# Driverless low-lift pallet truck

**Who needs it**
- A regional hospital purchasing body, buying by tender. Its depots move pallets from goods-in to stores at night without drivers.
- When automation stops, one person must be able to take over by hand controls.

**Work**
- 2,000 kg, load centre 600 mm, loads up to 1,800 mm high
- 48 V; five hours on a charge, driving laden 60 % of the time
- At least 1.1 m/s laden on the level; 5 % ramps, 10 m long
- Door strips 8 mm high with 1-in-8 bevels
- Pallets carried at least 80 mm off the floor, lifted within 4 s

**Limits**
- 2,050 long, 1,200 wide, 2,300 mm high
- Turning radius 1,700 mm
- 700 kg without load, for the goods lifts
- Indoors, 5 to 40 °C, dry concrete

**Fits**
- Pallets 1,000 x 1,200 mm, entered at the 1,000 mm end. Bottom runners lie lengthwise; openings are 100 mm high and clear from 75 to 400 mm either side of centre.
- Existing docks: two contacts 58 mm apart, one above the other, centred 341 mm above the floor on the truck's right. Contacts must be dead when undocked.

**Safety and service**
- ISO 3691-4; finger gaps of at least 25 mm (ISO 13854)
- Depot staff change load wheels with hand tools, forks in place

**Volume and cost**
- 200 a year
- Production cost under €18,000; tooling under €60,000 in all

**Maker**
- A mid-sized builder of handling equipment with machining, welding, sheet metal, painting, printing and assembly. Suppliers cover castings, forgings, gears, plastics, rubber, hydraulics and electronics.

## Design

**What the load asks**

The payload weighs 19.6 kN. With my estimate of 620 kg for the truck, 2,620 kg rolls. At 2 % rolling resistance that takes 514 N; a 5 % ramp adds 1,285 N, so 1.8 kN in all. On a door strip one pair of rollers climbs at a time: 9.6 kN / 8 + 0.5 = 1.7 kN. The ramp sizes the drive.

**One wheel that steers and drives**

Two fixed drive wheels, steered by their speed difference, would save a steering gear. But the load rollers cannot swivel, and they stand 1,140 mm behind. Such a truck could turn only by dragging them sideways under about 19 kN. So one wheel, 230 x 75 mm, does both. Turned to 90 degrees, it swings the truck about the load rollers.

The motor gives 5 N m at 3,000 rpm through 4 x 7 = 28:1, or about 125 N m at the wheel and 1.29 m/s. Level running needs 514 N x 0.115 m = 59 N m. The ramp needs 207 N m, above the continuous rating but below the 310 N m peak. The 16 N m brake holds 448 N m at the wheel, against 148 N m on the slope.

Laden, the wheel presses on the floor with about 5 kN. Turning it on the spot takes roughly 0.8 x 5 kN x 75/4 mm = 75 N m. A 400 W servo, a 35:1 gearbox and gears of 20 and 123 teeth give 230 N m. A crossed roller ring carries the wheel's load and tilting moment. Its seat and the servo's bore are milled in one 19 mm drive plate, in one set-up, which fixes the gears' centres at 178.75 mm.

Two sprung casters, 548 mm apart, keep the chassis upright. Each starts at 0.75 kN and has 10 mm of travel, so an 8 mm strip cannot lift the drive wheel.

**Getting 2,000 kg up from under a 100 mm opening**

Two rockers and an upper link form a parallelogram with 130 mm levers. It raises the fork tops from 90.5 to 200 mm. The rockers also pull a rod under each fork, which swings a roller arm down.

A push rod would need its crank above the arm's pivot. That pivot lies 24 mm under the fork's top face and the crank is 43 mm long, so it would come through. A pull rod works below the pivot, and it cannot buckle.

The worst moment is the start. Each fork's rollers then carry 8.3 kN, 161 mm out from the pivot, while the rod has a lever of only 24.3 mm: 8.3 x 161 / 24.3 = 55 kN, or about 58 kN with the forks' own weight.

Each half rod is flame-cut with its eye from 51 mm S355 plate, so the rod has no weld. The shank is 22 x 50.8 mm and sits 5 mm off the line of pull: 52 + 71 = 123 MPa. A sleeve with M30 x 2 at one end and M30 x 1.5 at the other sets the length by 0.5 mm a turn.

Each fork is an open box of 6.35 and 9.53 mm plate, 180 x 64 mm. At the arm's pivot, through slit and pin hole, bending and the rod's reaction give about 120 MPa.

**One cylinder, no lift brake**

In mid-stroke the rollers extend about 9 % faster than the heel rises. They carry about 17 kN of the payload, so the cylinder needs 19.6 + 0.09 x 17 + 1.3 = 22.4 kN. A 50 mm piston at 140 bar gives 27.5 kN. A pump of 4.7 l/min moves it at 40 mm/s, and the 109 mm stroke takes 2.7 s. The check valve holds the load, and a compensated flow valve limits lowering to the same speed.

**Short body, upright battery**

A 12.7 mm bulkhead carries lugs, electrics, battery, pump and post. Drive and steering lie in front of it; battery and pump stand behind, either side of the lifting frame.

Driving averages 514 N x 1.29 m/s / 0.75 x 0.6 = 530 W, and electronics, steering and lifting add about 170 W. A 4.8 kWh lithium iron phosphate battery covers 6.9 hours on paper. Lead-acid at 35 Wh/kg, discharged to 80 %, would weigh 125 kg for the bare five hours, against 56. The truck would come to 689 kg, with no reserve for ageing and almost none under the mass limit.

The battery stands 559 mm tall, 256 wide and 186 deep, which asks for 180 Wh a litre. Laid lengthwise it would add 373 mm and make the truck 2,220 mm long.

The navigation lidar sits on a 60 mm square post, its base at 2,017 mm. A raised load reaches 1,900 mm, so it sees over it.

**Dead contacts, live truck**

Two copper bars on the truck's right side feed the battery through a contactor that stays open until docking. A double diode keeps the manual charging socket from making them live. Two scanners at the front corners, the bumper's contact edge and two stop buttons act on a two-channel safety controller. Manual control is a tiller that steers by wire, so no shaft has to reach the wheel.

**Shapes for 200 a year**

The tooling limit decides the skins. An injection mould for a cover nearly 800 mm wide could take the whole €60,000, so cover and deck are vacuum formed in 4 mm ABS and routed. That asks for draft and generous radii. Only the small lenses and tiller shells get injection moulds. Small nylon parts are printed.

The frames are mostly laser-cut S355 and S235 plate, welded, with pin bores reamed afterwards. The lift's pins are hardened, ground 42CrMo4.

Wheels, gearbox, motors, slewing ring, cylinder, power pack, battery, drives and sensors are bought.

**Leads that turn and rise**

The drive motor turns with the wheel. Its leads stand in a free arch 530 mm long, which twists by 170 degrees a metre at full lock. The forks' leads hang in a slack loop. The cylinder tilts under 3 degrees, so its hose needs one bend of 100 mm radius.

**Building and mending it**

Lugs are welded to the bare bulkhead and reamed in line before it enters the hull. The linkage is pinned to the forks on the bench. Inside the hull no press reaches, so six pins slip in by hand and a flat on each head stops it turning. Then come hydraulics, battery, drive, panel, post, tiller and covers.

Each roller's axle slips through its plates and is held by two spring pins. Staff drive these out and change the roller on the truck.

**Check against the brief**

The changes asked for below are not yet in the model that follows, and hold up its release.

- Payload: to be tested. The pin at each arm's rod eye is 25 mm thick, because simple bending would give a 20 mm pin 920 MPa if the lugs bear at mid-thickness, and the steel yields near 750. At 25 mm it is 920 x (20/25)³ = 471 MPa. The eye hangs no lower for it, so its walls are only 5.5 mm. They carry 58,000 / (2 x 5.5 x 50.8) = 104 MPa on average in the rod, and 138 MPa in the arm's two lugs if these alone take the pull; the bores' edges see more. The weak spot is the 20 mm pivot pins, which take the same pull: 29 kN at each end, 18.2 mm from mid-bush to mid-plate, gives 29,000 x 18.2 / 785 = 672 MPa, only a tenth below yield, which leaves nothing for shocks and fatigue. At 25 mm they would see 344 MPa; they and wider pivot tubes must be drawn, and fatigue worked out there and at the eyes, before a load test.
- Loads 1,800 mm high: the lidar sees over them; stability to be tested.
- 48 V: met. Five hours: to be tested.
- Speed: met, 1.29 m/s against 1.1. Ramp: torque met, motor heat and grip to be tested; the wheel needs a friction of 1.8 / 5 = 0.36, more when a tall load trails uphill, and softer caster springs if it slips. Door strips: torque met at 197 N m, to be tested.
- Pallet clearance: met, 200 - 100 = 100 mm against 80. Lift time: met, 2.7 s against 4.
- Size (2,050 x 1,200 x 2,300 mm): met, at most 1,847 x 1,056 x 2,057 mm with the tiller upright and straight ahead, and about 2,040 mm long with it lowered for manual moves. That is why it swings only 42 degrees: at 65 the truck would be about 2,130 mm long. The brake comes on 10 degrees before either stop, which leaves 22 degrees to drive in; grip height and foot room are to be tried, and so is one person taking over with the computer dead. Turning radius: met, 1,496 mm to the bumper with forks down, 1,419 raised, and about 1,660 to the lowered tiller, against 1,700.
- Mass: met by estimate, 620 kg against 700.
- Pallets: width met, forks 140 to 320 mm from centre in openings of 75 to 400; height met as drawn, 90.5 mm under 100, but entry is to be tested with the forks 5 mm higher, as the finger gaps ask. The rod eyes hang 22 mm off the floor, so pallets with cross boards at the entry are unsuitable.
- Dock: contact height and spacing met, 341 and 58 mm; that contactor and diode keep them dead when undocked is to be tested; the bars lie about 100 mm inside the bumper's side, so the docks' reach is to be tested. Finger gaps: met behind the back plate, 31 mm, and between the lifting frame and rear wall, trays and battery: 26 mm at each side, 27 mm above it when raised and 25 mm over its heel beam. That sets the battery's size: a case 270 mm wide and 580 tall would leave 19 mm beside the frame and, under its tray, 4 mm over the beam. Missed at the upper lift switch, which hangs from its tray to 2 mm over the heel beam, and under the lowered linkage, 22 mm off the floor. The switch needs a place that fingers cannot reach. The cylinder must close with the forks about 5 mm higher, to keep rod eyes and rockers 25 mm up; that leaves the forks under 5 mm of play in the pallet instead of 9.5, so entry must be tried first. ISO 3691-4: to be tested, once performance levels and the detection of people when driving forks first are worked out.
- Roller change: designed for, to be tried with hand tools.
- Indoors, 5 to 40 °C: heat in the hull and at the panel to be worked out, then tested at 40 °C.
- Cost and tooling: not costed, which must be done before release; formed covers, printed parts and laser-cut plate serve them.

Steering has no brake, so a stop in a bend must be tried; if the wheel strays, the servo needs one. A trade-off I accept: laser-cut edges stay square under the powder coat, which is thin there; where hands reach, they are ground round first, which costs time. The isolator is boxed in, so tool access must be tried. When a caster bottoms at 2.1 degrees of roll, the bumper's end caps just reach the floor, which they clear by only 19 mm when level. This stays open: the bumper must sit higher.

design.py (build123d, millimetres) builds the pieces and their assembly, and ends with product, the parts list, where each made piece names the folder of its shop programs. Its other words: bodies: what moves as one, the first standing still; joins: how the copies of a body hold; joints: a tree, each at 0 in the pose drawn; stops: copies that meet at the end of a range; loops: pins that close a linkage; couples: gears, screws, belts and cables; followers: pushed along until they touch; rolls: how it runs on the floor; springs: their two ends; cables: drawn only; order: each copy with the way it comes from, and how far; show: about six seconds of the product at work; along: threaded on before the wire is fixed; carries: the load of its use; yearly: how many are made in a year; spec: the ratings, loads, sizes and flows of such a product; drives: what moves each axis; tools: tool points with their payload; unit: two parts of one bought reducer or screw. Part 1 of 6:

FILE: design.py
"""Autonomous electric pallet truck, 2,000 kg. x runs along the forks from the load face of the back plate; the forks stand raised."""

import functools
import math

from build123d import *


# Sheet and plate as stocked
T2, T3, T5, T6, T8, T10, T13, T16, T19, T51 = 1.9, 3.04, 4.76, 6.35, 7.94, 9.53, 12.7, 15.88, 19.05, 50.8
CLEAR = {3: 3.4, 4: 4.5, 5: 5.5, 6: 6.6, 8: 9, 10: 11, 12: 13.5}  # clearance holes, ISO 273
PITCH = {3: 0.5, 4: 0.7, 5: 0.8, 6: 1, 8: 1.25, 10: 1.5, 12: 1.75}

# Hull
HALF_W, FRONT, REAR, CORNER_R = 394, -612, -34, 100  # half width at the front corners
BOW_ANGLE, TOE = 6, 1.2  # the front's bow where it meets the corners; the sides' flare toward the forks, seen from above
GROUND_GAP, SKIRT_TOP, LID_Z, LID_KNEE, LID_FALL = 30, 340, 942, -145, 7
STYLE = 19  # all styling lines climb toward the forks at this angle
NOTCH_X, NOTCH_Z, SEAM = -432, 540, 1.5
SCAN_SLOT, HULL_FLAT = (92, 123), 8  # the flat lies between the bow and a corner
SCAN_SLOT_Y, SCAN_SLOT_X, BAFFLE_Z, BAFFLE_LAP = 203, -420, (80, 135), 31
EDGE_DUCT = (-305, 62)
BULKHEAD_X, BULKHEAD_Z = -250, (50, LID_Z - T3)
BULKHEAD_BACK = BULKHEAD_X + T13
WALL_X, WALL_TOP = -44, 925  # rear wall and lids end 31 short of the raised back plate, which leaves a finger room (ISO 13854)
SHELF_Z, TRAY_Z, TRAY_Y = 328, 258, 122  # trays, battery and rear wall leave the raised lifting frame a finger room
SHELF_TOP = SHELF_Z + T16
DUCT_Z, DUCT_D, WALL_DUCTS, WALL_DUCT_Z = 868, 30, (-220, -160, 160, 220), 880  # cable ways through the bulkhead
SHELF_DUCT, SHELF_DUCT_D, SHELF_VENT = (-320, 360), 36, (-470, -360, 305, 370)
TAB = (50, 30, 10)  # length, width, hole from the end
LID_SCREW, EAR_SCREW, EAR_DEEP, RIVET_NUT = -265, (-58, 905), 42, (7, 10, 1, 14.5)  # the nut: body, head, head height, length

# Cover and deck
COVER_T, COVER_REAR, BLEND, SOFT = 4, -283, 10, 14
FLANK_FRONT, FLANK_HALF, FLANK_R, FLANK_FLARE = -596, 383, 85, 3.6
CREASE_Z, SHOULDER_Z = 724, 795
NOSE_Z, NOSE_HALF, NOSE_FRONT, NOSE_LEAN, NOSE_SLOT = 826, 118, -582, 6, 55
RECESS_TOP, RECESS_HALF, RECESS_DEEP = 778, 104, 17
BAND_H, BAND_RAMP, PAD_X, PAD_Z = 34, 40, -462, 668
DECK_FRONT, DECK_R, DECK_Z = -392, 36, 904
SEAM_Z, SEAM_RISE, SEAM_HALF = 829, 39, (140, 187)
FRONT_SCREW_Y, BAND_SCREWS, FLANK_SCREW = 280, [(-447, 416), (-354, 582)], (-295, 800)
STOP_AT, DECK_SCREW_AT, VENT_AT, VENT = (53, 325), (62, 262), (72, 51), (52, 13)  # up the deck's slope, across
PAINT = 0.1  # on the deck, under what is screwed to it
STOP_HOLE = 22.5  # 22 mm panel hole, IEC 60947-5-1
LIGHT_DEEP, LENS_T = 180, 2.5
LIGHT = [(-105, 54), (-82, 17), (86, 20), (86, 44), (0, 53)]  # a light strip, seen square to its corner
LAMP_BACK, LAMP_R, LAMP_WALL, STRIP, STRIP_LEGS, STRIP_DROP = Vector(10, 370), 16, 2, (10, 2), (135, 65), 36  # behind a lens, in the deck's slope

# Bumper and corner scanners
EDGE_FRONT, EDGE_HALF, EDGE_R, EDGE_END, EDGE_D = -645, 506, 150, -278, 42
CARRIER_Z = GROUND_GAP + T8
LEDGE_W, LEDGE_HALF = 10, 280
CARRIER_SCREWS, CARRIER_WINDOWS = (-440, -348), (-432, -345)
GUARD_X, GUARD, GUARD_Z, GUARD_H, GUARD_EAR = -441, 94, 168, 52, 18
SCANNER, SCANNER_HOLES = 62, 48

# Charging contacts
CHARGE_AT, BLOCK, BAR, BAR_PITCH, BAR_SINK = (-261, 341), (158, 92, 22), (146, 23), 58, 2
BAR_SCREWS, BLOCK_SCREWS, BLOCK_SINK, TERMINAL_BORE = 120, 108, (13, 7.7), 10.2
LUG_DEEP, LUG_T, LUG_REACH, LUG_TUBE = 20, 2, 24, 7.5  # the cable lugs lie that far inside the hull's face
SOCKET_AT, SOCKET, SOCKET_HOLE, SOCKET_SCREWS = (-249, 477), (66, 44), (42, 28), 54

# Lifting frame
FORK_L, FORK_W, FORK_H, FORK_Y, FORK_TOP = 1150, 180, 64, 230, 200
TIP_X, TIP_H, TIP_BOW, TIP_LIP, TIP_LEAD = 1008, 32, 14, (20, 15), (12, 6)
FORK_WINDOWS, WINDOW_HALF, SLIT, SLIT_HOLES = [(298, 361), (710, 878)], 49, (14, 66), 90
TIP_SCREWS, TIP_PITCH = (992, 45), 58
BACK_HALF, BACK_TOP, BACK_X = 358, 1022, -T13
FORK_BOTTOM, FORK_INNER = FORK_TOP - FORK_H, FORK_W / 2 - T10
BEAM_Z, BEAM_DEEP, YOKE_Z, YOKE_X = 217, -60, 765, -180
YOKE_DUCT = (-84, 56)  # between a lug and an upright, where the forks' leads stay clear of the rear wall as the frame swings
BEAM_EAR, BEAM_NOTCH = (-72, 20), (-50, 50)  # edge and half width: under the upper lift switch, and over a rocker's cranks
UPRIGHT_FOOT, UPRIGHT_PLAY, HEEL_VENT = (-95, -24), 0.3, 16  # an upright's front edge at the heel beam and at the forks' underside
BRACE_L, BRACE_ANGLE = 72, 30  # a brace closes the heel into a box from each upright to its fork
CAMERA_Z, PALLET_SENSOR_Z, TIP_DUCT_X, TIP_DUCT_Z = 330, FORK_TOP - 15, -54, FORK_BOTTOM + 22
BEAM_TOP, TIP_DUCT_Y = BEAM_Z + T16, FORK_Y - FORK_INNER + 14

# Linkage: a parallelogram of rocker and upper link, and a pull rod to each roller arm
PIN, BIG_PIN, PIN_PLAY, PIN_PRESS, PIN_LAND = 20, 25, 0.04, 0.04, 8
PIN_FLOAT, PIN_SHIM = 1.5, 1.2  # the room before a circlip takes up the scatter of plates, welds and coat; a slipped pin's shim is picked to suit
PIN_FLAT, PIN_STOP = 1, (8, 16)  # the flat's height over the shank; the block that it lies against
BUSH_WALL, BUSH_SEAT, BUSH_PLAY, SHAFT_PLAY, END_TAP = 1.5, 26.5, 0.04, 0.03, 26
LEVER, LEVER_UP, LEVER_DOWN = 130, 30, -20
CRANK, CRANK_ANGLE, ARM_CRANK_L, ARM_CRANK_ANGLE = 50, 64, 43, -83  # the truck stays level to 0.15 degree through the stroke, and the lowered linkage 22 off the floor
ROCKER, LINK = Vector(-95, 156), Vector(-95, 520)  # pivots on the lifting frame, as (x, z)
ARM_PIVOT, BOGIE = Vector(630, 176), Vector(720, 40)
RAM_FOOT, RAM_TOP = Vector(-150, 300), Vector(-150, 725)
ROCKER_D, TUBE_D, TUBE_HALF, CROSS_TUBE, CROSS_AT = 48, 32, 79.5, (40, 4), 70
CRANK_IN, LINK_IN, RAM_IN, ARM_IN, BOGIE_IN = 26.2, 52, 16, 47, 36.5  # inner faces of the pairs of plates
CROSS_HALF = FORK_Y - CRANK_IN - T16
FRONT_EYE, REAR_EYE = (BIG_PIN, 24, 0), (BIG_PIN, 19.5, 6.5)  # pin, radius, more at the crown; a rod pulls with 55 kN as a rated pallet leaves the floor
EYE_BUSH, ROD_TOP, ROD_HALF, ROD_BLEND, ROD_SQUARE = 50, 6, 16, 40, 40  # each half of a rod is one piece with its eye; its shank is low, to pass under pivot tube and pallet
ROD_SLOT = T51 / 2 + 3
ROD_D, ROD_PITCHES, ROD_STUB, ROD_IN, ROD_NUT = 30, (2, 1.5), 58, 28, (46, 15)  # a turn of the sleeve sets the rod by 0.5
SLEEVE_AT, SLEEVE_L, SLEEVE_FLATS, SLEEVE_TAP = 425, 70, 41, 33
ROLLER_D, ROLLER_W, ROLLER_SPAN, BOGIE_END = 80, 70, 104, 18
AXLE_D, AXLE_PIN, ROLLER_SPACER = 20, (4, 35), (21, 26, ROLLER_W - 2 * 14)  # the spacer: bore, outside, length
ARM_R, WEB_LIFT, WEB_END = 18, 7, 66  # the web lies above the arm's centre line, clear of the rod's eye

# Drive module
STEER_X, WHEEL_D, WHEEL_W, WHEEL_PCD = -420, 230, 75, 80
MODULE, RING_TEETH, PINION_TEETH, BACKLASH = 2.5, 123, 20, 0.15
SLEW = (160, 295, 35)  # crossed roller ring: bore, outside, width
SLEW_PCD, SLEW_SCREWS, SLEW_SEAT, SEAT_PLAY, PILOT_PLAY = (184, 270), 12, 2, 0.16, 0.03
NECK_D = SLEW[0] - PILOT_PLAY  # the gear case's neck centres both the inner ring and the ring gear
DRIVE_PLATE, PLATE_BORE, PLATE_SCREWS = (-159, 159, -239, 165), 216, [(x, y) for x in (-135, 135) for y in (-205, -125, 125)]
PLATE_TOP = SHELF_TOP + T19
SLEW_Z = SHELF_TOP + SLEW_SEAT - SLEW[2] - 1
RING_Z = SLEW_Z - T19
MOTOR_Z, MOTOR_D, MOTOR_L, MOTOR_PCD, BRAKE_H = SLEW_Z + 40, 126, 210, 145, 48
HELICAL, BEVEL, LAYSHAFT_Y = 4, 7, 85
PINION_Y = -MODULE * (RING_TEETH + PINION_TEETH) / 2
PINION_W, PINION_BORE, SERVO_PILOT, SERVO_HOLES, SERVO_TURN = 24, 16, 50, 70, 45
PINION_Z = RING_Z - 2.5
BRAKE_PCD, BRAKE_TOP = 112, MOTOR_Z + MOTOR_L + BRAKE_H

# The motor's leads stand in a free arch 530 long between two clips, and twist by 170 degrees a metre at full lock
CABLE_CLIP_D = 18  # diameter of the cable, pipe or hose that it holds
CABLE_CLIP_W = 15  # width of the steel band
CABLE_CLIP_T = 1  # thickness of the band
CABLE_CLIP_LINER = 1.8  # thickness of the rubber under the band
CABLE_CLIP_BEND = 1.5  # inner radius of the upper leg's bend
CABLE_CLIP_HOLE = 6.4  # screw hole
CABLE_CLIP_HX = 17.0  # from the bundle's axis to the screw
CABLE_CLIP_END = 24.5  # from the bundle's axis to the legs' end
CABLE_CLIP_RUN = 7.85  # straight rubber on the lower leg
CABLE_CLIP_ARC = 296  # how far the rubber goes round the loop
CABLE_CLIP_WIDE = 17.4  # width over the rubber
CLIP_R, CLIP_LUG = CABLE_CLIP_D / 2 + CABLE_CLIP_LINER + CABLE_CLIP_T, 2 * CABLE_CLIP_T + 0.2
FIXED_CLIP, LEAD_ARM_X, ARCH_TOP, ARCH_R = Vector(-392, 280, 577), -71, 690, 50
LEAD_POST, LEAD_POST_SCREWS = (40, 45), [(-11, -30), (11, -30)]  # width, foot

# Sprung casters
CASTER_AT, CASTER_D, CASTER_W, CASTER_TRAIL, CASTER_H, CASTER_HOLES = (-378, 274), 125, 50, 35, 158, (105, 80)
STEM_SPAN, GUIDE_D, GUIDE_TOP, CASTER_TRAVEL = 150, 32, 372, 10
SPRING_Z = CASTER_H + T13
GUIDE_Z = SPRING_Z + CASTER_TRAVEL
CASTER_SPRING = dict(wire=9, outer=53, active_coils=12, free_length=163)  # 0.75 kN a caster and 2.1 kN at its stop; the braked wheel keeps 2.7 kN

# Tiller
TILLER_X, HINGE, TILLER_LEAN, TILLER_SWING = -498, Vector(-484, 917), 4, 42  # lowered, the grips swivel clear of deck and stop buttons, and the truck stays within 2,050
BRACKET_TOP, BRACKET_HALF, GUSSET_IN = 824, 53, 40
TURRET_H, TURRET_BOSS, TURRET_DROP, TURRET_PCD = 13, 68, 50, 86
DOWEL, DOWEL_SEAT = 8, 7.98
STOP_R, STOP_BEARING, STOP_L = 31, 28, 60  # the swivel's stop pin stands on the foot, between the lugs
STOP_SLOT, STOP_DEEP = 9.525, 6
FOOT_D, FOOT_Z, FOOT_H, SPINDLE_D, SPINDLE_BORE = 122, 838, 23, 25, 13
TURRET_SPACER = (26, 31, TURRET_DROP + TURRET_H - 13 - 12)  # bore, outside, length
ARM_TUBE, ARM_WALL, ARM_Z = (50, 60), 5, (34, 210)  # from here on: up the tiller from its hinge
PAD, PAD_SPAN = (46, 8), (80, 186)
HINGE_PIN, HUB_D, HUB_HALF, LUG_IN, KNUCKLE_R, KNUCKLE_SCREWS = 16, 72, 52, 21.5, 50, (18, 62)
STRUT_FOOT, STRUT_TOP = Vector(-17, -13), Vector(11, 198)  # a gas spring in the arm lifts it with 9.6 N m upright and almost 14 lowered, against at most 7 of weight
STRUT_ROD, STRUT_TUBE, STRUT_EYE = (8, 102), (18, 107), (16, 10, 20)  # diameter and length; the eye: diameter, thickness, reach
CAM_R, CAM_ANGLE, CAM_ROOT, CAM_BRAKE = 29, -55, 21, 10  # the hinge switch loses the cheek for the last 10 degrees at either end of the swing
HEAD_Z, HEAD_HALF, HEAD_WALL, DRAFT = (190, 472), 38, 3, 1.5
HEAD_DEPTH = (33, 39, 31)  # half depths at the bottom, the middle and the top
HEAD_SCREWS, SHELL_SCREWS, SHELL_SCREW_X, THROTTLE_SCREWS = (14, 200), [(25, 266), (23, 452)], 26, (24, 12)
GRIP_D, STALK_D, GRIP_SWEEP, GRIP_STALK, THROTTLE_Z = 35, 25, 5, 364, 402
FRAME_W, FRAME_T, FRAME_BEND, FRAME_TONGUE = 18, T8, Vector(2, 31), 26  # the steel inside the grips
GRIP_LOW = ARM_Z[1] + FRAME_W / 2
GRIP_PATH = [(14, GRIP_LOW), (154, 233), (172, 378), (37, THROTTLE_Z)]  # outward from the frame's bend, and up
FLARE_Z, FLARE_END, FLARE_R, FLARE_ANGLE = 220, 50, 21, 23
KEY_X, KEY_Z, KEY_SEAT, KEY_EYE, KEY_RING_R = -38, 245, 3.5, 42, 9
ROCKER_SWITCH_X, ROCKER_SWITCH_Z = 39.2, 340
HORN_X, HORN_Z = 36, 432  # the horn button lies under the thumb, between the paddles
HORN_BUTTON_BARREL = 16  # barrel thread, major diameter
HORN_BUTTON_HEAD = 18  # head diameter
HORN_BUTTON_HEAD_H = 2  # head height
HORN_BUTTON_BUTTON = 12  # button diameter
HORN_BUTTON_RAISE = 3  # how far the button stands above the head
HORN_BUTTON_TRAVEL = 2.5  # button travel
HORN_BUTTON_THREAD_L = 15  # threaded length behind the panel's front
HORN_BUTTON_DEPTH = 26  # depth behind the panel's front, without the tabs
HORN_BUTTON_TABS = [[-4.0, 0], [0, 0], [4.0, 0]]  # tabs' places, x and y
HORN_BUTTON_TAB_L = 7  # tab length
HORN_BUTTON_NUT = 18  # nut across flats
HORN_BUTTON_PANEL = 2  # panel thickness for which the nut is drawn
HORN_BUTTON_RING = []  # diameter of the light ring, on lit sizes
FACE_SEAM_Z, FACE_FIELDS, FACE_SINK = 420, (12, 18, 20, 385), 0.6  # the fields: width, height, pitch, middle
BELLY_Z, BELLY_HINGE, BELLY_SWING, BELLY_PIN, BELLY_KNUCKLE = 480, Vector(26, 481), 5, 3, 10
BELLY_NECK, BELLY_STOP_X, BELLY_SWITCH_X, PLUNGER_TRAVEL = (14, 21), -26, -4, 3.5
BELLY_SPRING, BELLY_SPRING_Y, BELLY_SEATS = dict(wire=0.8, outer=8, active_coils=6, free_length=17), 14, (469, 483)

# Post, screen and head
POST, POST_WALL, POST_Z = 60, 6, (800, 1958)
POST_X = BULKHEAD_BACK + POST / 2
POST_SCREWS = [(y, z) for y in (-17, 17) for z in (836, 895, 925)]
SCREEN, SCREEN_Z, BEZEL, GLASS, GLASS_DROP = (316, 206, 67), 1553, (288, 182), (248, 149), 6
SCREEN_DUCT = SCREEN_Z - 45
SCREEN_SCREWS, VESA, BOX_SCREW, ANTENNA_AT = (17, 70), 75, (90, 11), (40, 16)
BOX_TAB = (96, 16)  # for the screws in the box's top and bottom: from the middle, width
TRAY_FRONT, TRAY_REAR, TRAY_HALF, TRAY_R, HOOD_H = -410, -142, 96, 50, 48
FLOOR_Z = POST_Z[1] + T5
HOOD_Z = FLOOR_Z + T3
GUSSET_X, GUSSET_Z, GUSSET_SCREWS, FLANGE_REAR = -325, 1908, [(-201, 1921), (-201, 1944)], -174
GUSSET_SHIM = 1  # a side, for the scatter of tube and coat
TRAY_SCREWS, HOOD_SCREW = [(x, y) for x in (-318, -200) for y in (-56, 56)], -345
HOOD_LUG, LUG_SCREW_X, LUG_SCREW_Y = 16, (-301, -352), 65  # the screws near the walls: in the floor, in the top
LIDAR_X, LIDAR_PCD, SPOT_AT, SPOT_TILT = -280, 56, Vector(-464, 1994), 3
SPOT_SCREW_Z, SPOT_DUCT = HOOD_Z + 16, (-25, HOOD_Z + 34)

# Electrics
PANEL_HALF, PANEL_Z = 352, (378, 790)
PANEL_X = BULKHEAD_X - T8  # it lies flat on the bulkhead, which takes its heat
PANEL_SCREWS = [(-338, 390), (338, 390), (0, 390), (-338, 778), (338, 778), (-75, 778), (75, 778)]
UNITS = {  # on the panel: y, z, width, height, depth
    "Traction drive": (245, 500, 160, 190, 58), "Steering drive": (-125, 470, 100, 150, 45), "Converter": (105, 470, 98, 150, 38),
    "Computer": (-255, 685, 170, 130, 54), "Safety controller": (-125, 685, 76, 110, 56), "Network switch": (140, 690, 80, 110, 32),
    "Fuse holder": (225, 690, 80, 130, 34), "Main contactor": (300, 660, 60, 70, 56), "Pump contactor": (-220, 450, 60, 70, 56),
    "Charge contactor": (-295, 450, 60, 70, 56), "Horn": (-10, 500, 64, 64, 30), "Precharge relay": (300, 746, 44, 40, 34), "Charge diode": (-280, 552, 50, 66, 30)}
BOARD, BOARD_Z, BOARD_HOLES, BOARD_GAP = (120, 80, 1.6), 630, (110, 70), 10
BOARD_PLUGS = {"bus": (-31, 32), "supply": (-6.25, 32), "lamps": (30, 32), "switches": (-35, -32), "tiller": (-9, -32), "lift": (30, -32)}  # no two have the same number of pins
BATTERY, BATTERY_Y, BATTERY_SCREWS = (186, 256, 559), 250, [(140, 808), (360, 808), (200, 358), (330, 358)]
ISOLATOR_AT, ISOLATOR, ISOLATOR_HOLES = (-140, 890), (54, 50), 60
PACK_Y, PACK_Z, PACK_SCREWS = -280, 560, 82
FILLER_X, FILLER_Z, FILLER_D = 160, (-60, 300), 26  # on the power pack: its cap stands just under the right lid
FAN_AT, FAN, FAN_HOLES, FAN_BORE, INLET_AT = (-326, 865), (120, 38), 105, 114, (-250, 860)
UPPER_SWITCH, LOWER_SWITCH, SWITCH_GAP, ZERO_SWITCH_Z = (-62, -140), (-140, 408), 2, 254  # the zero switch sees the gear case at full lock


def sin(a):
    return math.sin(math.radians(a))


def cos(a):
    return math.cos(math.radians(a))


def tan(a):
    return math.tan(math.radians(a))


def polar(r, a):
    return Vector(r * cos(a), r * sin(a))


def bearing_of(v):
    return math.degrees(math.atan2(v.Y, v.X))


def ram_length(lever):
    """Between the cylinder's eyes, with the rockers at that angle."""
    return (RAM_TOP + polar(LEVER, lever) - polar(LEVER, LEVER_UP) - RAM_FOOT).length


SLOPE = tan(STYLE)
ROCKER_BASE, LINK_BASE = (p - polar(LEVER, LEVER_UP) for p in (ROCKER, LINK))
ROD_FRONT, ROD_REAR = ROCKER + polar(CRANK, CRANK_ANGLE), ARM_PIVOT + polar(ARM_CRANK_L, ARM_CRANK_ANGLE)
ROD_SPAN, ROD_ANGLE = (ROD_REAR - ROD_FRONT).length, bearing_of(ROD_REAR - ROD_FRONT)
ROD_L, ROD_EYE_L = (reach - SLEEVE_L / 2 + ROD_IN for reach in (SLEEVE_AT, ROD_SPAN - SLEEVE_AT))
ARM_L, ARM_ANGLE = (BOGIE - ARM_PIVOT).length, bearing_of(BOGIE - ARM_PIVOT)
ARM_CRANK = polar(ARM_CRANK_L, ARM_CRANK_ANGLE - ARM_ANGLE)
STROKE = ram_length(LEVER_UP) - ram_length(LEVER_DOWN)
STRUT_RUN = STRUT_TOP.rotate(Axis.Z, TILLER_LEAN) - STRUT_FOOT
CARRIER_TOP = BELLY_HINGE.Y - (BELLY_HINGE.Y - BELLY_Z) / cos(BELLY_SWING) - (BELLY_HINGE.X - BELLY_STOP_X) * tan(BELLY_SWING)
SIDES = (-1, 1)
X, Y, Z = Vector(1, 0, 0), Vector(0, 1, 0), Vector(0, 0, 1)
UP, DOWN = (Align.CENTER, Align.CENTER, Align.MIN), (Align.CENTER, Align.CENTER, Align.MAX)


# ---------------------------------------------------------------- drawing aids

def holes(d, *places):
    """Round holes in the sketch."""
    with Locations(*places):
        Circle(d / 2, mode=Mode.SUBTRACT)


def grid(a, b, about=(0, 0)):
    return [(about[0] + i * a / 2, about[1] + k * b / 2) for i in SIDES for k in SIDES]


def ring_of(d, n, start=0):
    return [tuple(polar(d / 2, start + k * 360 / n))[:2] for k in range(n)]


def span(x0, x1, y0, y1, r=0, mode=Mode.ADD):
    """A rectangle in the sketch, by its edges."""
    with Locations(((x0 + x1) / 2, (y0 + y1) / 2)):
        RectangleRounded(abs(x1 - x0), abs(y1 - y0), r, mode=mode) if r else Rectangle(abs(x1 - x0), abs(y1 - y0), mode=mode)


def lobes(*circles):
    """The outline that wraps these circles (centre, radius), taken anticlockwise; radius 0 is a corner."""
    corners = []
    for (a, r), (b, s) in zip(circles, circles[1:] + circles[:1]):
        a, b = Vector(a), Vector(b)
        out = polar(1, bearing_of(b - a) - math.degrees(math.acos((r - s) / (b - a).length)))
        corners += [a + out * r] * bool(r) + [b + out * s]
    Polygon(*corners, align=None)
    for centre, r in circles:
        if r:
            with Locations(centre):
                Circle(r)


def block(x0, x1, y0, y1, z0, z1, mode=Mode.ADD):
    with Locations(((x0 + x1) / 2, (y0 + y1) / 2, (z0 + z1) / 2)):
        Box(abs(x1 - x0), abs(y1 - y0), abs(z1 - z0), mode=mode)


def disc(d, z0, z1, *places, mode=Mode.ADD):
    """Upright cylinders from z0 to z1."""
    with Locations(*[Vector(p) + Z * (z0 + z1) / 2 for p in places or [(0, 0)]]):
        Cylinder(d / 2, abs(z1 - z0), mode=mode)


def bore(d, z0, z1, *places):
    disc(d, z0, z1, *places, mode=Mode.SUBTRACT)


def peg(d, start, way, length, mode=Mode.ADD):
    """A cylinder from a point along a direction."""
    add(Solid.make_cylinder(d / 2, length, Plane(start, z_dir=way)), mode=mode)


def drill(d, start, way, length):
    peg(d, start, way, length, Mode.SUBTRACT)


def countersink(d, z, *places):
    """Through holes for ISO 10642 screws of size d, sunk into the face at z."""
    with Locations(*[(x, y, z) for x, y in places]):
        CounterSinkHole(CLEAR[d] / 2, 1.12 * d, counter_sink_angle=90)


def turn(*profile, axis=Axis.Z, mode=Mode.ADD):
    """Revolves a closed profile of (radius, height) about z, or about y."""
    face = Face(Wire.make_polygon([(r, 0, h) if axis == Axis.Z else (r, h, 0) for r, h in profile]))
    revolve(face, axis, mode=mode)


def bent(t, r, *path):
    """The section of a sheet t thick that follows the path on its left, with inside radius r at every corner."""
    path = [Vector(p) for p in path]
    normals = [(b - a).normalized().rotate(Axis.Z, 90) for a, b in zip(path, path[1:])]
    other = [p + (n + m) * (t / (1 + n.dot(m))) for p, n, m in zip(path, normals[:1] + normals, normals + normals[-1:])]
    face = Face(Wire.make_polygon(path + other[::-1]))
    for p, q, n, m in zip(path[1:], other[1:], normals, normals[1:]):
        for corner, radius in zip((p, q), (r + t, r) if n.cross(m).Z > 0 else (r, r + t)):
            face = face.fillet_2d(radius, [face.vertices().sort_by_distance(corner)[0]])
    return face


def inset_corners(corners, w):
    """A closed polygon, anticlockwise, with every side moved inward by w."""
    out = []
    for a, b, c in zip(corners[-1:] + corners, corners, corners[1:] + corners[:1]):
        n, m = ((Vector(q) - Vector(p)).normalized().rotate(Axis.Z, 90) for p, q in ((a, b), (b, c)))
        out.append(tuple(Vector(b) + (n + m) * (w / (1 + n.dot(m))))[:2])
    return out


def corner_centre(front, half, radius):
    return Vector(front + (half - radius) * tan(BOW_ANGLE / 2) + radius, half - radius)


def plan_line(front, half, radius, inset, rear, flare, flat=0):
    """The body's outline from above, open at the rear: a bowed front, two round corners and sides that flare."""
    a, m, b = (corner_centre(front, half, radius) + Vector(-cos(t), sin(t)) * (radius - inset) for t in (BOW_ANGLE, 45, 90 - flare))
    bow, end = a - Vector(sin(BOW_ANGLE), cos(BOW_ANGLE)) * flat, Vector(rear, b.Y + (rear - b.X) * tan(flare))
    flip = lambda p: Vector(p.X, -p.Y)
    with BuildLine() as line:
        ThreePointArc(flip(bow), (bow.X - bow.Y * tan(BOW_ANGLE / 2), 0), bow)
        for side in (flip, Vector):
            if flat:
                Line(side(bow), side(a))
            ThreePointArc(side(a), side(m), side(b))
            Line(side(b), side(end))
    return Wire(line.edges())


def plan(*sizes):
    line = plan_line(*sizes)
    face = Face(Wire([*line.edges(), Edge.make_line(line @ 0, line @ 1)]))
    return face if face.normal_at().Z > 0 else -face


def hull_plan(inset, rear=COVER_REAR):
    return plan(FRONT, HALF_W, CORNER_R, inset, rear, TOE, HULL_FLAT)


def slope(x, z):
    """The plane of the styling lines through (x, z)."""
    return Plane((x, 0, z), x_dir=(cos(STYLE), 0, sin(STYLE)), z_dir=(-sin(STYLE), 0, cos(STYLE)))


def on_slope(face, x, z):
    """That outline, raised onto the styling slope through (x, z)."""
    return Solid.extrude(face, (0, 0, 2000)).split(slope(x, z), Keep.BOTTOM).faces().sort_by(Axis.Z)[-1]


# ---------------------------------------------------------------- places

def at(point, way=Z, along=None):
    """A place whose z points that way."""
    return Location(Plane(point, x_dir=along, z_dir=way))


def across(y, point=(0, 0), angle=0):
    """For a plate drawn from the side: it lies from y toward -y."""
    point = Vector(point)
    return at((point.X, y, point.Y), -Y, (cos(angle), 0, sin(angle)))


def pair(inner, t, point=(0, 0), angle=0, y=0):
    """Two such plates, inner to either side of y."""
    return [across(y - inner, point, angle), across(y + inner + t, point, angle)]


def facing(x, y=0, z=0):
    """For a plate drawn from the front: it lies from x toward the forks."""
    return at((x, y, z), X, Y)


def on_flare(front, half, radius, flare, side, x, z, inset=0):
    """On a flared side of the body, with z outward and y up."""
    way = Vector(-sin(flare), cos(flare))
    b = corner_centre(front, half, radius) + way * radius
    p = Vector(x, b.Y + (x - b.X) * tan(flare)) - way * inset
    return at((p.X, side * p.Y, z), (way.X, side * way.Y, 0), (-side * cos(flare), -sin(flare), 0))


def on_skirt(side, x, z, inset=0):
    return on_flare(FRONT, HALF_W, CORNER_R, TOE, side, x, z, inset)


def inner_half(x):
    """Half the hull's width inside, at x."""
    return on_skirt(1, x, 0).position.Y - T5 / cos(TOE)


def on_bow(y, z, inset=0):
    """On the bowed front, with z outward and y up."""
    radius = (HALF_W - CORNER_R) / sin(BOW_ANGLE) + CORNER_R
    a = math.degrees(math.asin(y / radius))
    way = Vector(-cos(a), sin(a))
    return at(Vector(FRONT + radius, 0, z) + way * (radius - inset), way, (-sin(a), -cos(a), 0))


def cover_screw_places(inset):
    """The cover's screws, that far under its outer face, each with x pointing along its tab."""
    edge = T5 - COVER_T
    front = [on_bow(s * FRONT_SCREW_Y, SHELF_TOP + TAB[1] / 2, edge + inset + 0.3 * bool(inset)) * Rot(0, 0, 90 - 90 * s) for s in SIDES]
    band = [on_skirt(s, x, z, edge + inset) * Rot(0, 0, a) for s in SIDES for (x, z), a in zip(BAND_SCREWS, (90 + 90 * s, -90))]
    flank = [on_flare(FLANK_FRONT, FLANK_HALF, FLANK_R, FLANK_FLARE, s, *FLANK_SCREW, inset) * Rot(0, 0, 90 + 90 * s) for s in SIDES]
    return front + band + flank


def drill_at(d, place, length):
    """A hole through a wall, inward from that place."""
    add(place * Solid.make_cylinder(d / 2, length + 2, Plane.XY.offset(-length - 1)), mode=Mode.SUBTRACT)


COVER, DECK = Location(slope(FRONT, SKIRT_TOP)), Location(slope(DECK_FRONT, DECK_Z))
TILLER = Location((HINGE.X, 0, HINGE.Y), (0, -TILLER_LEAN, 0))
GRIPS_AT = [at((FRAME_BEND.X, s * FRAME_BEND.Y, 0), (s * cos(GRIP_SWEEP), sin(GRIP_SWEEP), 0), (-sin(GRIP_SWEEP), s * cos(GRIP_SWEEP), 0)) for s in SIDES]
STEER = Location((STEER_X, 0, 0))
SERVO = Location((STEER_X, PINION_Y, PLATE_TOP), (0, 0, SERVO_TURN))
BAFFLE = [*(on_skirt(1, SCAN_SLOT_X + x, 0, T5).position for x in (BAFFLE_LAP, 6)), *(on_bow(SCAN_SLOT_Y - y, 0, T5 - 0.2).position for y in (6, BAFFLE_LAP))]
SCREEN_PLACE = at((BULKHEAD_BACK, 0, SCREEN_Z), -X, -Y)
PANEL = at((PANEL_X, 0, 0), -X, -Y)
CHARGER, SOCKET_PLACE = on_skirt(-1, *CHARGE_AT), on_skirt(-1, *SOCKET_AT)
SCANNER_DUCTS, EDGE_PLACE = [on_skirt(s, GUARD_X, GUARD_Z - 22) for s in SIDES], on_skirt(-1, *EDGE_DUCT)
ISOLATOR_PLACE = on_skirt(1, *ISOLATOR_AT)
SPOT = Location((SPOT_AT.X, 0, SPOT_AT.Y), (0, SPOT_TILT, 0))
CARRIER_SCREW_PLACES = [on_skirt(s, x, CARRIER_Z, -14) * Rot(-90, 0, 0) for s in SIDES for x in CARRIER_SCREWS]
GUARDS = [on_skirt(s, GUARD_X, GUARD_Z) * Rot(-90, 0, 0) * Pos(0, -GUARD / 2, 0) for s in SIDES]
CASTERS = [Location((CASTER_AT[0], s * CASTER_AT[1], 0)) for s in SIDES]
STEMS = [(CASTER_AT[0] + k * STEM_SPAN / 2, s * CASTER_AT[1]) for s in SIDES for k in SIDES]
FORKS = [s * FORK_Y for s in SIDES]
BRACES = [Location((BACK_X, y / 2, BEAM_Z - BRACE_L * cos(BRACE_ANGLE)), (0, -90 - BRACE_ANGLE, 0)) for y in FORKS]
TIP_HOLES = grid(TIP_PITCH, 2 * TIP_SCREWS[1], (TIP_PITCH / 2, 0))
LEAD_POST_AT = Vector(FIXED_CLIP.X, FIXED_CLIP.Y - CLIP_R, SHELF_TOP)
SERVO_SCREWS = [tuple((Location((0, PINION_Y), SERVO_TURN) * Pos(p)).position)[:2] for p in grid(SERVO_HOLES, SERVO_HOLES)]
FLOOR_LUGS, TOP_LUGS = ([(x, s * (TRAY_HALF - T3 - HOOD_LUG / 2)) for s in SIDES] + [(TRAY_REAR - T5 - HOOD_LUG / 2, s * LUG_SCREW_Y) for s in SIDES] for x in LUG_SCREW_X)
ROLLERS = [(BOGIE.X + k * ROLLER_SPAN / 2, y, BOGIE.Y) for y in FORKS for k in SIDES]


def unit_holes(name):
    """A panel unit's fixing holes, about its middle."""
    _, _, w, h, _ = UNITS[name]
    return grid(w - 16, h + 11) if w > 90 else [(0, s * (h + 11) / 2) for s in SIDES]


def unit_place(name):
    return PANEL * Pos(-UNITS[name][0], UNITS[name][1])


# ---------------------------------------------------------------- cover and deck

def deck_plan(w, rear):
    """The outline of the deck and of the wall under it, w inside its face."""
    half = lambda x: on_flare(FLANK_FRONT, FLANK_HALF, FLANK_R, FLANK_FLARE, 1, x, 0).position.Y
    with BuildSketch() as outline:
        Polygon(*inset_corners([(DECK_FRONT, half(DECK_FRONT)), (DECK_FRONT, -half(DECK_FRONT)), (rear, -half(rear)), (rear, half(rear))], w), align=None)
        fillet(outline.vertices().group_by(Axis.X)[0], DECK_R - w)
    return outline.face()


def valley(faces, edge):
    """Whether two faces meet in a steep inside corner along that edge."""
    a, b = (f for f, edges in faces if edge in edges)
    point = edge.position_at(0.5)
    n, m = a.normal_at(point), b.normal_at(point)
    return n.get_angle(m) > 50 and a.distance_to(point + (m - n * n.dot(m)).normalized() * 0.5) < 0.2


@functools.cache
def cover_body(w):
    """The main cover as a solid, w inside its outer face, and longer than its trimmed edges."""
    rear, edge = COVER_REAR + 45, T5 - COVER_T
    flank = lambda inset, back=rear + 60: plan(FLANK_FRONT, FLANK_HALF, FLANK_R, inset, back, FLANK_FLARE)
    band = lambda inset: plan(FRONT, HALF_W, CORNER_R, edge + inset, rear + 30, TOE)
    with BuildPart() as cover:
        # sloping shoulders
        loft([on_slope(flank(i + 1.15 * w), FLANK_FRONT, z) for i, z in ((-40, CREASE_Z - 600), (-10, CREASE_Z - 22), (40, CREASE_Z + 88))], ruled=True)
        split(bisect_by=Plane.XY.offset(SHOULDER_Z - w), keep=Keep.BOTTOM)
        fillet([e for e in cover.faces().sort_by(Axis.Z)[-1].edges() if e.center().X < rear], BLEND - w)
        # the nose round the turret
        with BuildPart() as nose:
            with BuildSketch(Plane.YZ.offset(FRONT)):
                Polygon(*inset_corners([(-NOSE_HALF - 40, 680), (NOSE_HALF + 40, 680), (NOSE_HALF, NOSE_Z), (-NOSE_HALF, NOSE_Z)], w), align=None)
            extrude(amount=300)
            fillet(nose.edges().filter_by(Axis.X).group_by(Axis.Z)[-1], 22 - w)
            split(bisect_by=Plane((NOSE_FRONT + w, 0, NOSE_Z), z_dir=(cos(NOSE_LEAN), 0, -sin(NOSE_LEAN))), keep=Keep.TOP)
            fillet([e for e in nose.faces().sort_by(Axis.X)[0].edges() if e.center().Z > 700], BLEND - w)
        # the wall under the deck
        extrude(Pos(0, 0, 700) * deck_plan(w - 0.6, rear + 60), 220, dir=Z)
        extrude(Pos(0, 0, 250) * flank(w, rear + 20), 1000, dir=Z, mode=Mode.INTERSECT)
        # the shallow panel under the nose
        with BuildSketch(Plane.YZ.offset(FLANK_FRONT - 4 + w)) as rim:
            Polygon(*inset_corners([(-RECESS_HALF - 40, 425), (RECESS_HALF + 40, 425), (RECESS_HALF + 8, RECESS_TOP + 10), (-RECESS_HALF - 8, RECESS_TOP + 10)], -0.3 * w), align=None)
            fillet(rim.vertices(), 30)
        with BuildSketch(Plane((FLANK_FRONT + RECESS_DEEP + w, 0, 736), x_dir=Y, z_dir=(cos(3.5), 0, -sin(3.5)))) as floor:
            Polygon(*inset_corners([(-RECESS_HALF - 25, -290), (RECESS_HALF + 25, -290), (RECESS_HALF - 16, 0), (-RECESS_HALF + 16, 0)], -0.3 * w), align=None)
            fillet(floor.vertices(), 14)
        loft(ruled=True, mode=Mode.SUBTRACT)
        # the raised band along the lower edge, and its run up each side
        with BuildPart() as raised:
            levels = ((w, -260), (w, BAND_H - 0.45 * w), (w + 24, BAND_H + BAND_RAMP - 0.45 * w))
            loft([on_slope(band(i), FRONT, SKIRT_TOP + z) for i, z in levels], ruled=True)
            fillet([e for e in raised.edges() if e.center().X < rear and abs(slope(FRONT, SKIRT_TOP + levels[1][1]).to_local_coords(e @ 0.5).Z) < 0.1], SOFT - w)
        with BuildPart(mode=Mode.PRIVATE) as pad:
            for deep, grow in ((0, 0), (20, 34)):
                with BuildSketch(Plane(on_skirt(-1, 0, 0, edge + w + deep))):
                    Polygon(*inset_corners([(PAD_X, 370), (rear + 60, 370), (rear + 60, PAD_Z + (rear + 60 - PAD_X) * SLOPE), (PAD_X, PAD_Z)], w / 4 - grow), align=None)
            loft(ruled=True)
            fillet(pad.faces().sort_by(Axis.Y)[0].edges().filter_by(lambda e: e.center().Z > 380 and e.center().X < rear + 40), SOFT - w)
        add(pad.part)
        add(pad.part.mirror(Plane.XZ))
        split(bisect_by=Plane.YZ.offset(rear), keep=Keep.BOTTOM)
        split(bisect_by=Plane.XY.offset(270), keep=Keep.TOP)
        high = [e for e in cover.edges() if 730 < e.center().Z < NOSE_Z + 1 and e.center().X < DECK_FRONT + 35]
        faces = [(f, set(f.edges())) for f in cover.faces()]
        fillet([e for e in high if valley(faces, e)], 4 + w)
    return cover.part


def side_seam(gap):
    """The steel's side of the seam between hull and cover, as (x, z), grown by gap."""
    corners = [(FRONT - 50, SKIRT_TOP - 50 * SLOPE), (FRONT - 50, 0), (0, 0), (0, 1000), (COVER_REAR, 1000), (COVER_REAR, NOTCH_Z + (COVER_REAR - NOTCH_X) * SLOPE),
               (NOTCH_X, NOTCH_Z), (NOTCH_X, SKIRT_TOP + (NOTCH_X - FRONT) * SLOPE)]
    with BuildSketch() as seam:
        Polygon(*inset_corners(corners, -gap), align=None)
        for corner, radius in ((corners[-1], 35 - gap), (corners[-2], 20 + gap)):
            fillet(seam.vertices().sort_by_distance(corner)[0], radius)
    return seam.face()


SEAM_PLANE = Plane((DECK_FRONT, 0, SEAM_Z), x_dir=-Y, z_dir=(-cos(STYLE), 0, -sin(STYLE)))


def top_seam(gap):
    """What lies above the seam between cover and deck, seen up the slope, shrunk by gap."""
    rise, (inner, outer) = SEAM_RISE * cos(STYLE), SEAM_HALF
    with BuildSketch() as seam:
        Polygon(*inset_corners([(-450, 0), (-outer, 0), (-inner, rise), (inner, rise), (outer, 0), (450, 0), (450, 300), (-450, 300)], gap), align=None)
        fillet(seam.vertices().filter_by(lambda v: abs(v.X) < 300), 8)
    return seam.face()


NOSE_PLANE = slope(TILLER_X + 2, NOSE_Z - COVER_T / 2)


def nose_slot():
    """In this the cover slides on past turret and tiller foot."""
    with BuildSketch() as slot:
        lobes(((0, 0), NOSE_SLOT), ((200, -NOSE_SLOT - 17), 0), ((200, NOSE_SLOT + 17), 0))
    return slot.face()


def make_cover():
    with BuildPart() as cover:
        add(cover_body(0))
        add(cover_body(COVER_T), mode=Mode.SUBTRACT)
        extrude(Plane.XZ * side_seam(SEAM), HALF_W + 20, both=True, mode=Mode.SUBTRACT)
        extrude(SEAM_PLANE.offset(8) * top_seam(0), 300, dir=-SEAM_PLANE.z_dir, mode=Mode.SUBTRACT)
        extrude(NOSE_PLANE.offset(-55) * nose_slot(), 100, dir=NOSE_PLANE.z_dir, mode=Mode.SUBTRACT)
        for place in cover_screw_places(0):
            drill_at(CLEAR[5], place, COVER_T)
    with BuildPart() as level:  # it is dimensioned from its lower edge, on which it stands
        add(COVER.inverse() * cover.part)
    return level.part


@functools.cache
def deck_body(w):
    with BuildPart() as deck:
        extrude(Pos(0, 0, 740) * deck_plan(w, COVER_REAR + 80), 300, dir=Z)
        split(bisect_by=Plane(DECK).offset(-w), keep=Keep.BOTTOM)
        fillet([e for e in deck.faces().sort_by(Axis.Z)[-1].edges() if e.center().X < COVER_REAR + 60], BLEND + 2 - w)
    return deck.part


def light_plane(side):
    """Square to a corner of the deck, on the seam; x runs from the front round to the side."""
    up = Plane(DECK)
    way = (Y * side - up.x_dir).normalized()
    return Plane(Vector(DECK_FRONT, side * (FLANK_HALF + 6), SEAM_Z), x_dir=(Y * side + up.x_dir).normalized(), z_dir=way * -side)


def light_outline(grow):
    with BuildSketch() as outline:
        Polygon(*inset_corners([(s - 14, h) for s, h in LIGHT], -grow), align=None)
        fillet(outline.vertices(), max(3.5 + grow, 0.8))
    return outline.face()


def light_prism(side, grow, taper=0):
    """The light's outline, carried into the deck; it grows by taper on the way."""
    near, far = (light_plane(side).offset(side * deep) * light_outline(grow + more) for deep, more in ((0, 0), (LIGHT_DEEP, taper)))
    return Solid.make_loft([near.outer_wire(), far.outer_wire()], True) if taper else Solid.extrude(near, far.center() - near.center())


def vent(side):
    """Seen from above."""
    with BuildSketch() as slot:
        with Locations((DECK_FRONT + VENT_AT[0] * cos(STYLE), side * VENT_AT[1])):
            SlotOverall(VENT[0] * cos(STYLE), VENT[1])
    return slot.face()


def make_deck():
    with BuildPart() as deck:
        add(deck_body(0))
        add(deck_body(COVER_T), mode=Mode.SUBTRACT)
        extrude(SEAM_PLANE.offset(30) * top_seam(SEAM), 300, dir=-SEAM_PLANE.z_dir, mode=Mode.INTERSECT)
        split(bisect_by=Plane.YZ.offset(COVER_REAR - SEAM), keep=Keep.BOTTOM)
        for side in SIDES:
            add(light_prism(side, 0), mode=Mode.SUBTRACT)
        for side in SIDES:
            extrude(Pos(0, 0, DECK_Z) * vent(side), 60, dir=Z, mode=Mode.SUBTRACT)
        with BuildSketch(Plane(DECK).offset(1)):
            for side in SIDES:
                with Locations((STOP_AT[0], side * STOP_AT[1])):
                    Circle(STOP_HOLE / 2)
                with Locations((DECK_SCREW_AT[0], side * DECK_SCREW_AT[1])):
                    Circle(CLEAR[5] / 2)
        extrude(amount=-COVER_T - 2, mode=Mode.SUBTRACT)
    return deck.part


def make_right_lens():
    with BuildPart() as lens:
        add(deck_body(COVER_T) & light_prism(-1, 5, -2))  # the flange that is glued behind the deck
        add(deck_body(0) & light_prism(-1, -2.1, 2))
        add(deck_body(COVER_T + 2), mode=Mode.SUBTRACT)
        add(deck_body(LENS_T) & light_prism(-1, -4.6, 2), mode=Mode.SUBTRACT)
    return lens.part


def make_left_lens():
    with BuildPart() as lens:
        mirror(make_right_lens(), Plane.XZ)
    return lens.part


def lamp_back(grow):
    """What lies behind the right lamp's back wall, grown toward the lens."""
    with BuildSketch() as corner:
        span(LAMP_BACK.X - grow, 300, -LAMP_BACK.Y - grow, 0, LAMP_R + grow)
    return DECK * Solid.extrude(corner.face(), -Z * 100)


def make_right_lamp_housing():  # a white trough that carries the strip and throws its light on the lens
    rear = COVER_REAR - SEAM - 1
    with BuildPart() as housing:
        add(deck_body(COVER_T + 2) & light_prism(-1, 2 + LAMP_WALL))
        add(lamp_back(-LAMP_WALL), mode=Mode.SUBTRACT)
        split(bisect_by=Plane.YZ.offset(rear), keep=Keep.BOTTOM)
        with BuildPart(mode=Mode.SUBTRACT):
            add(light_prism(-1, 2) - lamp_back(0))
            split(bisect_by=Plane.YZ.offset(rear - LAMP_WALL), keep=Keep.BOTTOM)
        drill_at(4, strip_lead_place(-1), LAMP_WALL)
    return housing.part


def make_left_lamp_housing():
    with BuildPart() as housing:
        mirror(make_right_lamp_housing(), Plane.XZ)
    return housing.part


def strip_lead_place(side):
    """On the back of a strip's inner end, with z toward the lens."""
    return DECK * at((LAMP_BACK.X, side * (LAMP_BACK.Y - STRIP_LEGS[0] + 10), -STRIP_DROP), -X)


# ---------------------------------------------------------------- chassis

def guard_screw_places():
    return [g * Pos(k * (GUARD / 2 + GUARD_EAR / 2 + 1), GUARD / 2 - T2, -30) * Rot(90, 0, 0) for g in GUARDS for k in SIDES]

def make_hull():
    with BuildSketch() as side_view:
        Polygon((FRONT - 50, GROUND_GAP), (REAR, GROUND_GAP), (REAR, LID_Z - (REAR - LID_KNEE) * tan(LID_FALL)), (LID_KNEE, LID_Z), (FRONT - 50, LID_Z), align=None)
        for corner, radius in (((REAR, LID_Z), 15), ((REAR, 0), 5)):
            fillet(side_view.vertices().sort_by_distance(corner)[0], radius)
        add(side_seam(0), mode=Mode.INTERSECT)
    line = plan_line(FRONT, HALF_W, CORNER_R, 0, 0, TOE, HULL_FLAT)
    face = Shell.extrude(line, Z * 1000) & Solid.extrude(Plane.XZ.offset(500) * side_view.face(), Y * 1000)
    for side in SIDES:  # the scanners look through these slots
        y0, y1 = SCAN_SLOT_Y, HALF_W + 50
        face -= Solid.make_box(SCAN_SLOT_X - FRONT + 10, y1 - y0, SCAN_SLOT[1] - SCAN_SLOT[0], Plane((FRONT - 10, min(side * y0, side * y1), SCAN_SLOT[0])))
    face = Shell(face.faces())
    nose = face.faces().sort_by(Axis.X)[0]
    with BuildPart() as hull:
        add(Solid.thicken(face, T5 if nose.normal_at().X > 0 else -T5))
        for place in guard_screw_places():
            drill_at(5, place * Pos(0, 0, -T2), T5)
        drill_at(10, EDGE_PLACE, T5)
        drill_at(ISOLATOR[0] + 4, ISOLATOR_PLACE, T5)
        for hole in grid(ISOLATOR_HOLES, ISOLATOR_HOLES):
            drill_at(5, ISOLATOR_PLACE * Pos(hole), T5)
        for side, duct in zip(SIDES, SCANNER_DUCTS):
            drill_at(14, duct, T5)
            drill_at(CLEAR[5], on_skirt(side, *EAR_SCREW), T5)
            drill_at(22, CHARGER * Pos(0, side * BAR_PITCH / 2), T5)
            drill_at(5, CHARGER * Pos(side * BLOCK_SCREWS / 2, 0), T5)
            drill_at(CLEAR[3], SOCKET_PLACE * Pos(side * SOCKET_SCREWS / 2, 0), T5)
        with BuildSketch(Plane(SOCKET_PLACE)):
            RectangleRounded(*SOCKET_HOLE, 3)
        extrude(amount=T5 + 1, both=True, mode=Mode.SUBTRACT)
    return hull.part


def make_baffle():  # closes the hull behind a scanner's slot
    with BuildPart() as baffle:
        extrude(bent(T3, T3, *BAFFLE), (BAFFLE_Z[1] - BAFFLE_Z[0]) / 2, both=True)
    return baffle.part


def make_baffle_floor():  # shuts the pocket behind a scanner's slot from below
    way = (BAFFLE[2] - BAFFLE[1]).normalized()
    a, b, outward = BAFFLE[1] + way * 15, BAFFLE[2] - way * 15, way.rotate(Axis.Z, -90) * 150
    with BuildPart() as floor:
        with BuildSketch():
            add(hull_plan(T5))
            Polygon(a, a + outward, b + outward, b, align=None, mode=Mode.INTERSECT)
        extrude(amount=T3 / 2, both=True)
    return floor.part


def make_shelf():
    with BuildPart() as shelf:
        with BuildSketch():
            add(Pos(1, 0) * hull_plan(T5, BULKHEAD_X - 1))
            with BuildSketch(mode=Mode.SUBTRACT):
                lobes(((STEER_X, 0), SLEW[1] / 2 + 2), ((STEER_X, PINION_Y), SERVO_PILOT / 2 + 7))
            holes(12, *[(STEER_X + x, y) for x, y in PLATE_SCREWS])
            holes(GUIDE_D + 0.4, *STEMS)
            holes(6, *[(LEAD_POST_AT.X + x, LEAD_POST_AT.Y + y) for x, y in LEAD_POST_SCREWS])
            for side in SIDES:
                holes(SHELF_DUCT_D, (SHELF_DUCT[0], side * SHELF_DUCT[1]))
                span(*SHELF_VENT[:2], side * SHELF_VENT[2], side * SHELF_VENT[3], 15, Mode.SUBTRACT)  # the cooling air leaves here
            holes(16, (CHARGE_AT[0] - BLOCK_SCREWS / 2, -inner_half(SHELF_DUCT[0]) - 3))  # behind a screw of the charging block
        extrude(amount=T16)
    return shelf.part


def make_drive_plate():  # its seat for the slewing ring and its bore for the servo are cut in one set-up, and so fix the gears' centres
    with BuildPart() as plate:
        with BuildSketch():
            span(*DRIVE_PLATE, 20)
            holes(PLATE_BORE, (0, 0))
            holes(SERVO_PILOT + PILOT_PLAY, (0, PINION_Y))
            holes(CLEAR[10], *ring_of(SLEW_PCD[1], SLEW_SCREWS, 15))
            holes(CLEAR[12], *PLATE_SCREWS)
            holes(6, *SERVO_SCREWS)
        extrude(amount=T19)
        bore(SLEW[1] + SEAT_PLAY, 0, SLEW_SEAT)
    return plate.part


def make_bulkhead():
    half = inner_half(BULKHEAD_X)
    with BuildPart() as wall:
        with BuildSketch():
            span(-half, half, *BULKHEAD_Z)
            span(-half - 10, -half + 42, SOCKET_AT[1] - 25, SOCKET_AT[1] + 25, 6, Mode.SUBTRACT)
            for side in SIDES:  # room round the charging bars' terminals
                z = CHARGE_AT[1] + side * BAR_PITCH / 2
                span(-half - 10, -half + 42, z - 14, z + 14, 6, Mode.SUBTRACT)
            holes(DUCT_D, (0, DUCT_Z), *[(y, WALL_DUCT_Z) for y in WALL_DUCTS])
            holes(FAN_BORE, FAN_AT)
            holes(4, *grid(FAN_HOLES, FAN_HOLES, FAN_AT))
            holes(CLEAR[6], *POST_SCREWS)
            holes(CLEAR[8], *BATTERY_SCREWS)
            holes(CLEAR[10], *[(PACK_Y + s * PACK_SCREWS / 2, PACK_Z) for s in SIDES])
            holes(6, *PANEL_SCREWS)
            holes(12, (0, ZERO_SWITCH_Z))
        extrude(amount=T13)
    return wall.part


def make_rear_wall():
    half = inner_half(WALL_X - T5)
    with BuildPart() as wall:
        with BuildSketch():
            span(-half, half, TRAY_Z, WALL_TOP)
            for side in SIDES:  # room for the lids' ears
                span(side * (half - 8), side * (half + 8), LID_Z - EAR_DEEP - 20, LID_Z, 3, Mode.SUBTRACT)
            span(-TRAY_Y, TRAY_Y, TRAY_Z - 30, YOKE_Z + 43, 12, Mode.SUBTRACT)
            for k in range(-3, 4):  # the cooling air comes in here
                with Locations((INLET_AT[0], INLET_AT[1] + 10 * k)):
                    SlotOverall(2 * math.sqrt(38 ** 2 - (10 * k) ** 2), 6, mode=Mode.SUBTRACT)
        extrude(amount=T5)
    return wall.part


def make_tray():  # carries the battery on one side and the upper lift switch on the other
    with BuildPart() as tray:
        with BuildSketch():
            Polygon((BULKHEAD_BACK, -TRAY_Y), *[(x, -inner_half(x)) for x in (BULKHEAD_BACK, WALL_X - T5)], (WALL_X - T5, -TRAY_Y), align=None)
            holes(12, UPPER_SWITCH)
        extrude(amount=T8)
    return tray.part


def make_rocker_lug():
    x = BULKHEAD_BACK - ROCKER_BASE.X
    with BuildPart() as lug:
        with BuildSketch():
            lobes(((x, -30), 0), ((0, 0), 24), ((x, 70), 0))
            holes(PIN + 2 * BUSH_WALL, (0, 0))
        extrude(amount=T51)
    return lug.part


def make_link_lug():
    x, switch = BULKHEAD_BACK - LINK_BASE.X, Vector(LOWER_SWITCH) - LINK_BASE
    with BuildPart() as lug:
        with BuildSketch():
            lobes(((x, -55), 0), (switch, 16), ((0, 0), 24), ((x, 45), 0))
            holes(PIN, (0, 0))
            holes(12, switch)
        extrude(amount=T10)
    return lug.part


def make_ram_foot_lug():
    x = BULKHEAD_BACK - RAM_FOOT.X
    with BuildPart() as lug:
        with BuildSketch():
            lobes(((x, -190), 0), ((0, 0), 28), ((x, 42), 0))
            holes(BIG_PIN, (0, 0))
        extrude(amount=T16)
    return lug.part


def make_tiller_bracket():
    with BuildPart() as bracket:
        with BuildSketch():
            Circle(BRACKET_HALF)
            span(0, BULKHEAD_X - TILLER_X, -BRACKET_HALF, BRACKET_HALF)
            holes(TURRET_BOSS + 0.5, (0, 0))
            holes(6, *ring_of(TURRET_PCD, 4, 45))
        extrude(amount=T13)
    return bracket.part


def make_tiller_gusset():
    top = BRACKET_TOP - T13
    with BuildPart() as gusset:
        with BuildSketch():
            Polygon((TILLER_X + 10, top), (TILLER_X + 10, top - 25), (BULKHEAD_X, 700), (BULKHEAD_X, top), align=None)
        extrude(amount=T10)
    return gusset.part


def make_upstand():
    with BuildPart() as plate:
        with BuildSketch():
            span(-NOSE_SLOT - 15, NOSE_SLOT + 15, 0, 48, 3)
        extrude(amount=T5)
    return plate.part


def make_deck_arm():  # carries deck and lid
    under = lambda x: DECK_Z + (x - DECK_FRONT) * SLOPE - COVER_T / cos(STYLE)
    screw = DECK * Pos(DECK_SCREW_AT[0], 0, -COVER_T)
    with BuildPart() as arm:
        with BuildSketch():
            Polygon((-360, under(-360)), (-360, 896), (BULKHEAD_X, 890), (BULKHEAD_X, LID_Z - T3), (COVER_REAR, LID_Z - T3), (COVER_REAR, under(COVER_REAR)), align=None)
        extrude(amount=T13)
        drill(5, (LID_SCREW, LID_Z - T3, T13 / 2), -Y, 16)
        drill(5, (screw.position.X, screw.position.Z, T13 / 2), (sin(STYLE), -cos(STYLE), 0), 16)
    return arm.part


def make_tab():
    with BuildPart() as tab:
        with BuildSketch():
            span(-TAB[2], TAB[0] - TAB[2], -TAB[1] / 2, TAB[1] / 2)
            holes(5, (0, 0))
        extrude(amount=T5)
    return tab.part


def make_right_lid():  # the lid is in halves, so that each lifts off past the post
    fall, tail = Location((LID_KNEE, 0, LID_Z), (0, LID_FALL, 0)), (WALL_X - LID_KNEE) / cos(LID_FALL)
    nut = on_skirt(-1, *EAR_SCREW, T5 + RIVET_NUT[2])
    x, y, _ = (fall.inverse() * nut).position
    edge = fall * Location((x, y, 0), (0, 0, -TOE))
    with BuildPart() as lid:
        extrude(Plane.XZ.offset(0.5) * bent(T3, T3, Vector(LID_KNEE, LID_Z) + polar(tail, -LID_FALL), (LID_KNEE, LID_Z), (COVER_REAR, LID_Z)), HALF_W + 20, dir=-Y)
        extrude(hull_plan(T5 + RIVET_NUT[2] + 0.5, 0), LID_Z, dir=Z, mode=Mode.INTERSECT)
        # an ear is bent down inside the hull
        add(edge * Solid.make_box(70, 24, 20, Plane((-40, -12, -10))), mode=Mode.SUBTRACT)
        extrude(edge * (Plane.YZ.offset(-35) * bent(T3, T3, (30, 0), (0, 0), (0, -EAR_DEEP))), 45, dir=Plane(edge).x_dir)
        drill_at(RIVET_NUT[0], nut, T3)
        with BuildSketch(Plane.XY.offset(LID_Z)):
            span(BULKHEAD_BACK - 1, BULKHEAD_BACK + POST + 1, -POST / 2 - 1, POST / 2 + 1, 4)
            with Locations((LID_SCREW, -DECK_SCREW_AT[1])):
                Circle(CLEAR[5] / 2)
        extrude(amount=-T3, mode=Mode.SUBTRACT)
    return lid.part


def make_left_lid():
    with BuildPart() as lid:
        mirror(make_right_lid(), Plane.XZ)
    return lid.part


# ---------------------------------------------------------------- bumper, scanners and charging contacts

def make_bumper_lug():
    with BuildPart() as lug:
        with BuildSketch():
            lobes(((20, 14), 0), ((-20, 14), 0), ((0, 0), 14))
            span(-25, 25, 14, 30, mode=Mode.SUBTRACT)
            holes(8, (0, 0))
        extrude(amount=T8)
    return lug.part


def make_bumper_ledge():  # bears a foot on the bumper's front
    with BuildPart() as ledge:
        with BuildSketch():
            add(hull_plan(-LEDGE_W))
            add(hull_plan(0, 0), mode=Mode.SUBTRACT)
            span(EDGE_FRONT, COVER_REAR, -LEDGE_HALF, LEDGE_HALF, mode=Mode.INTERSECT)
        extrude(amount=T8)
    return ledge.part
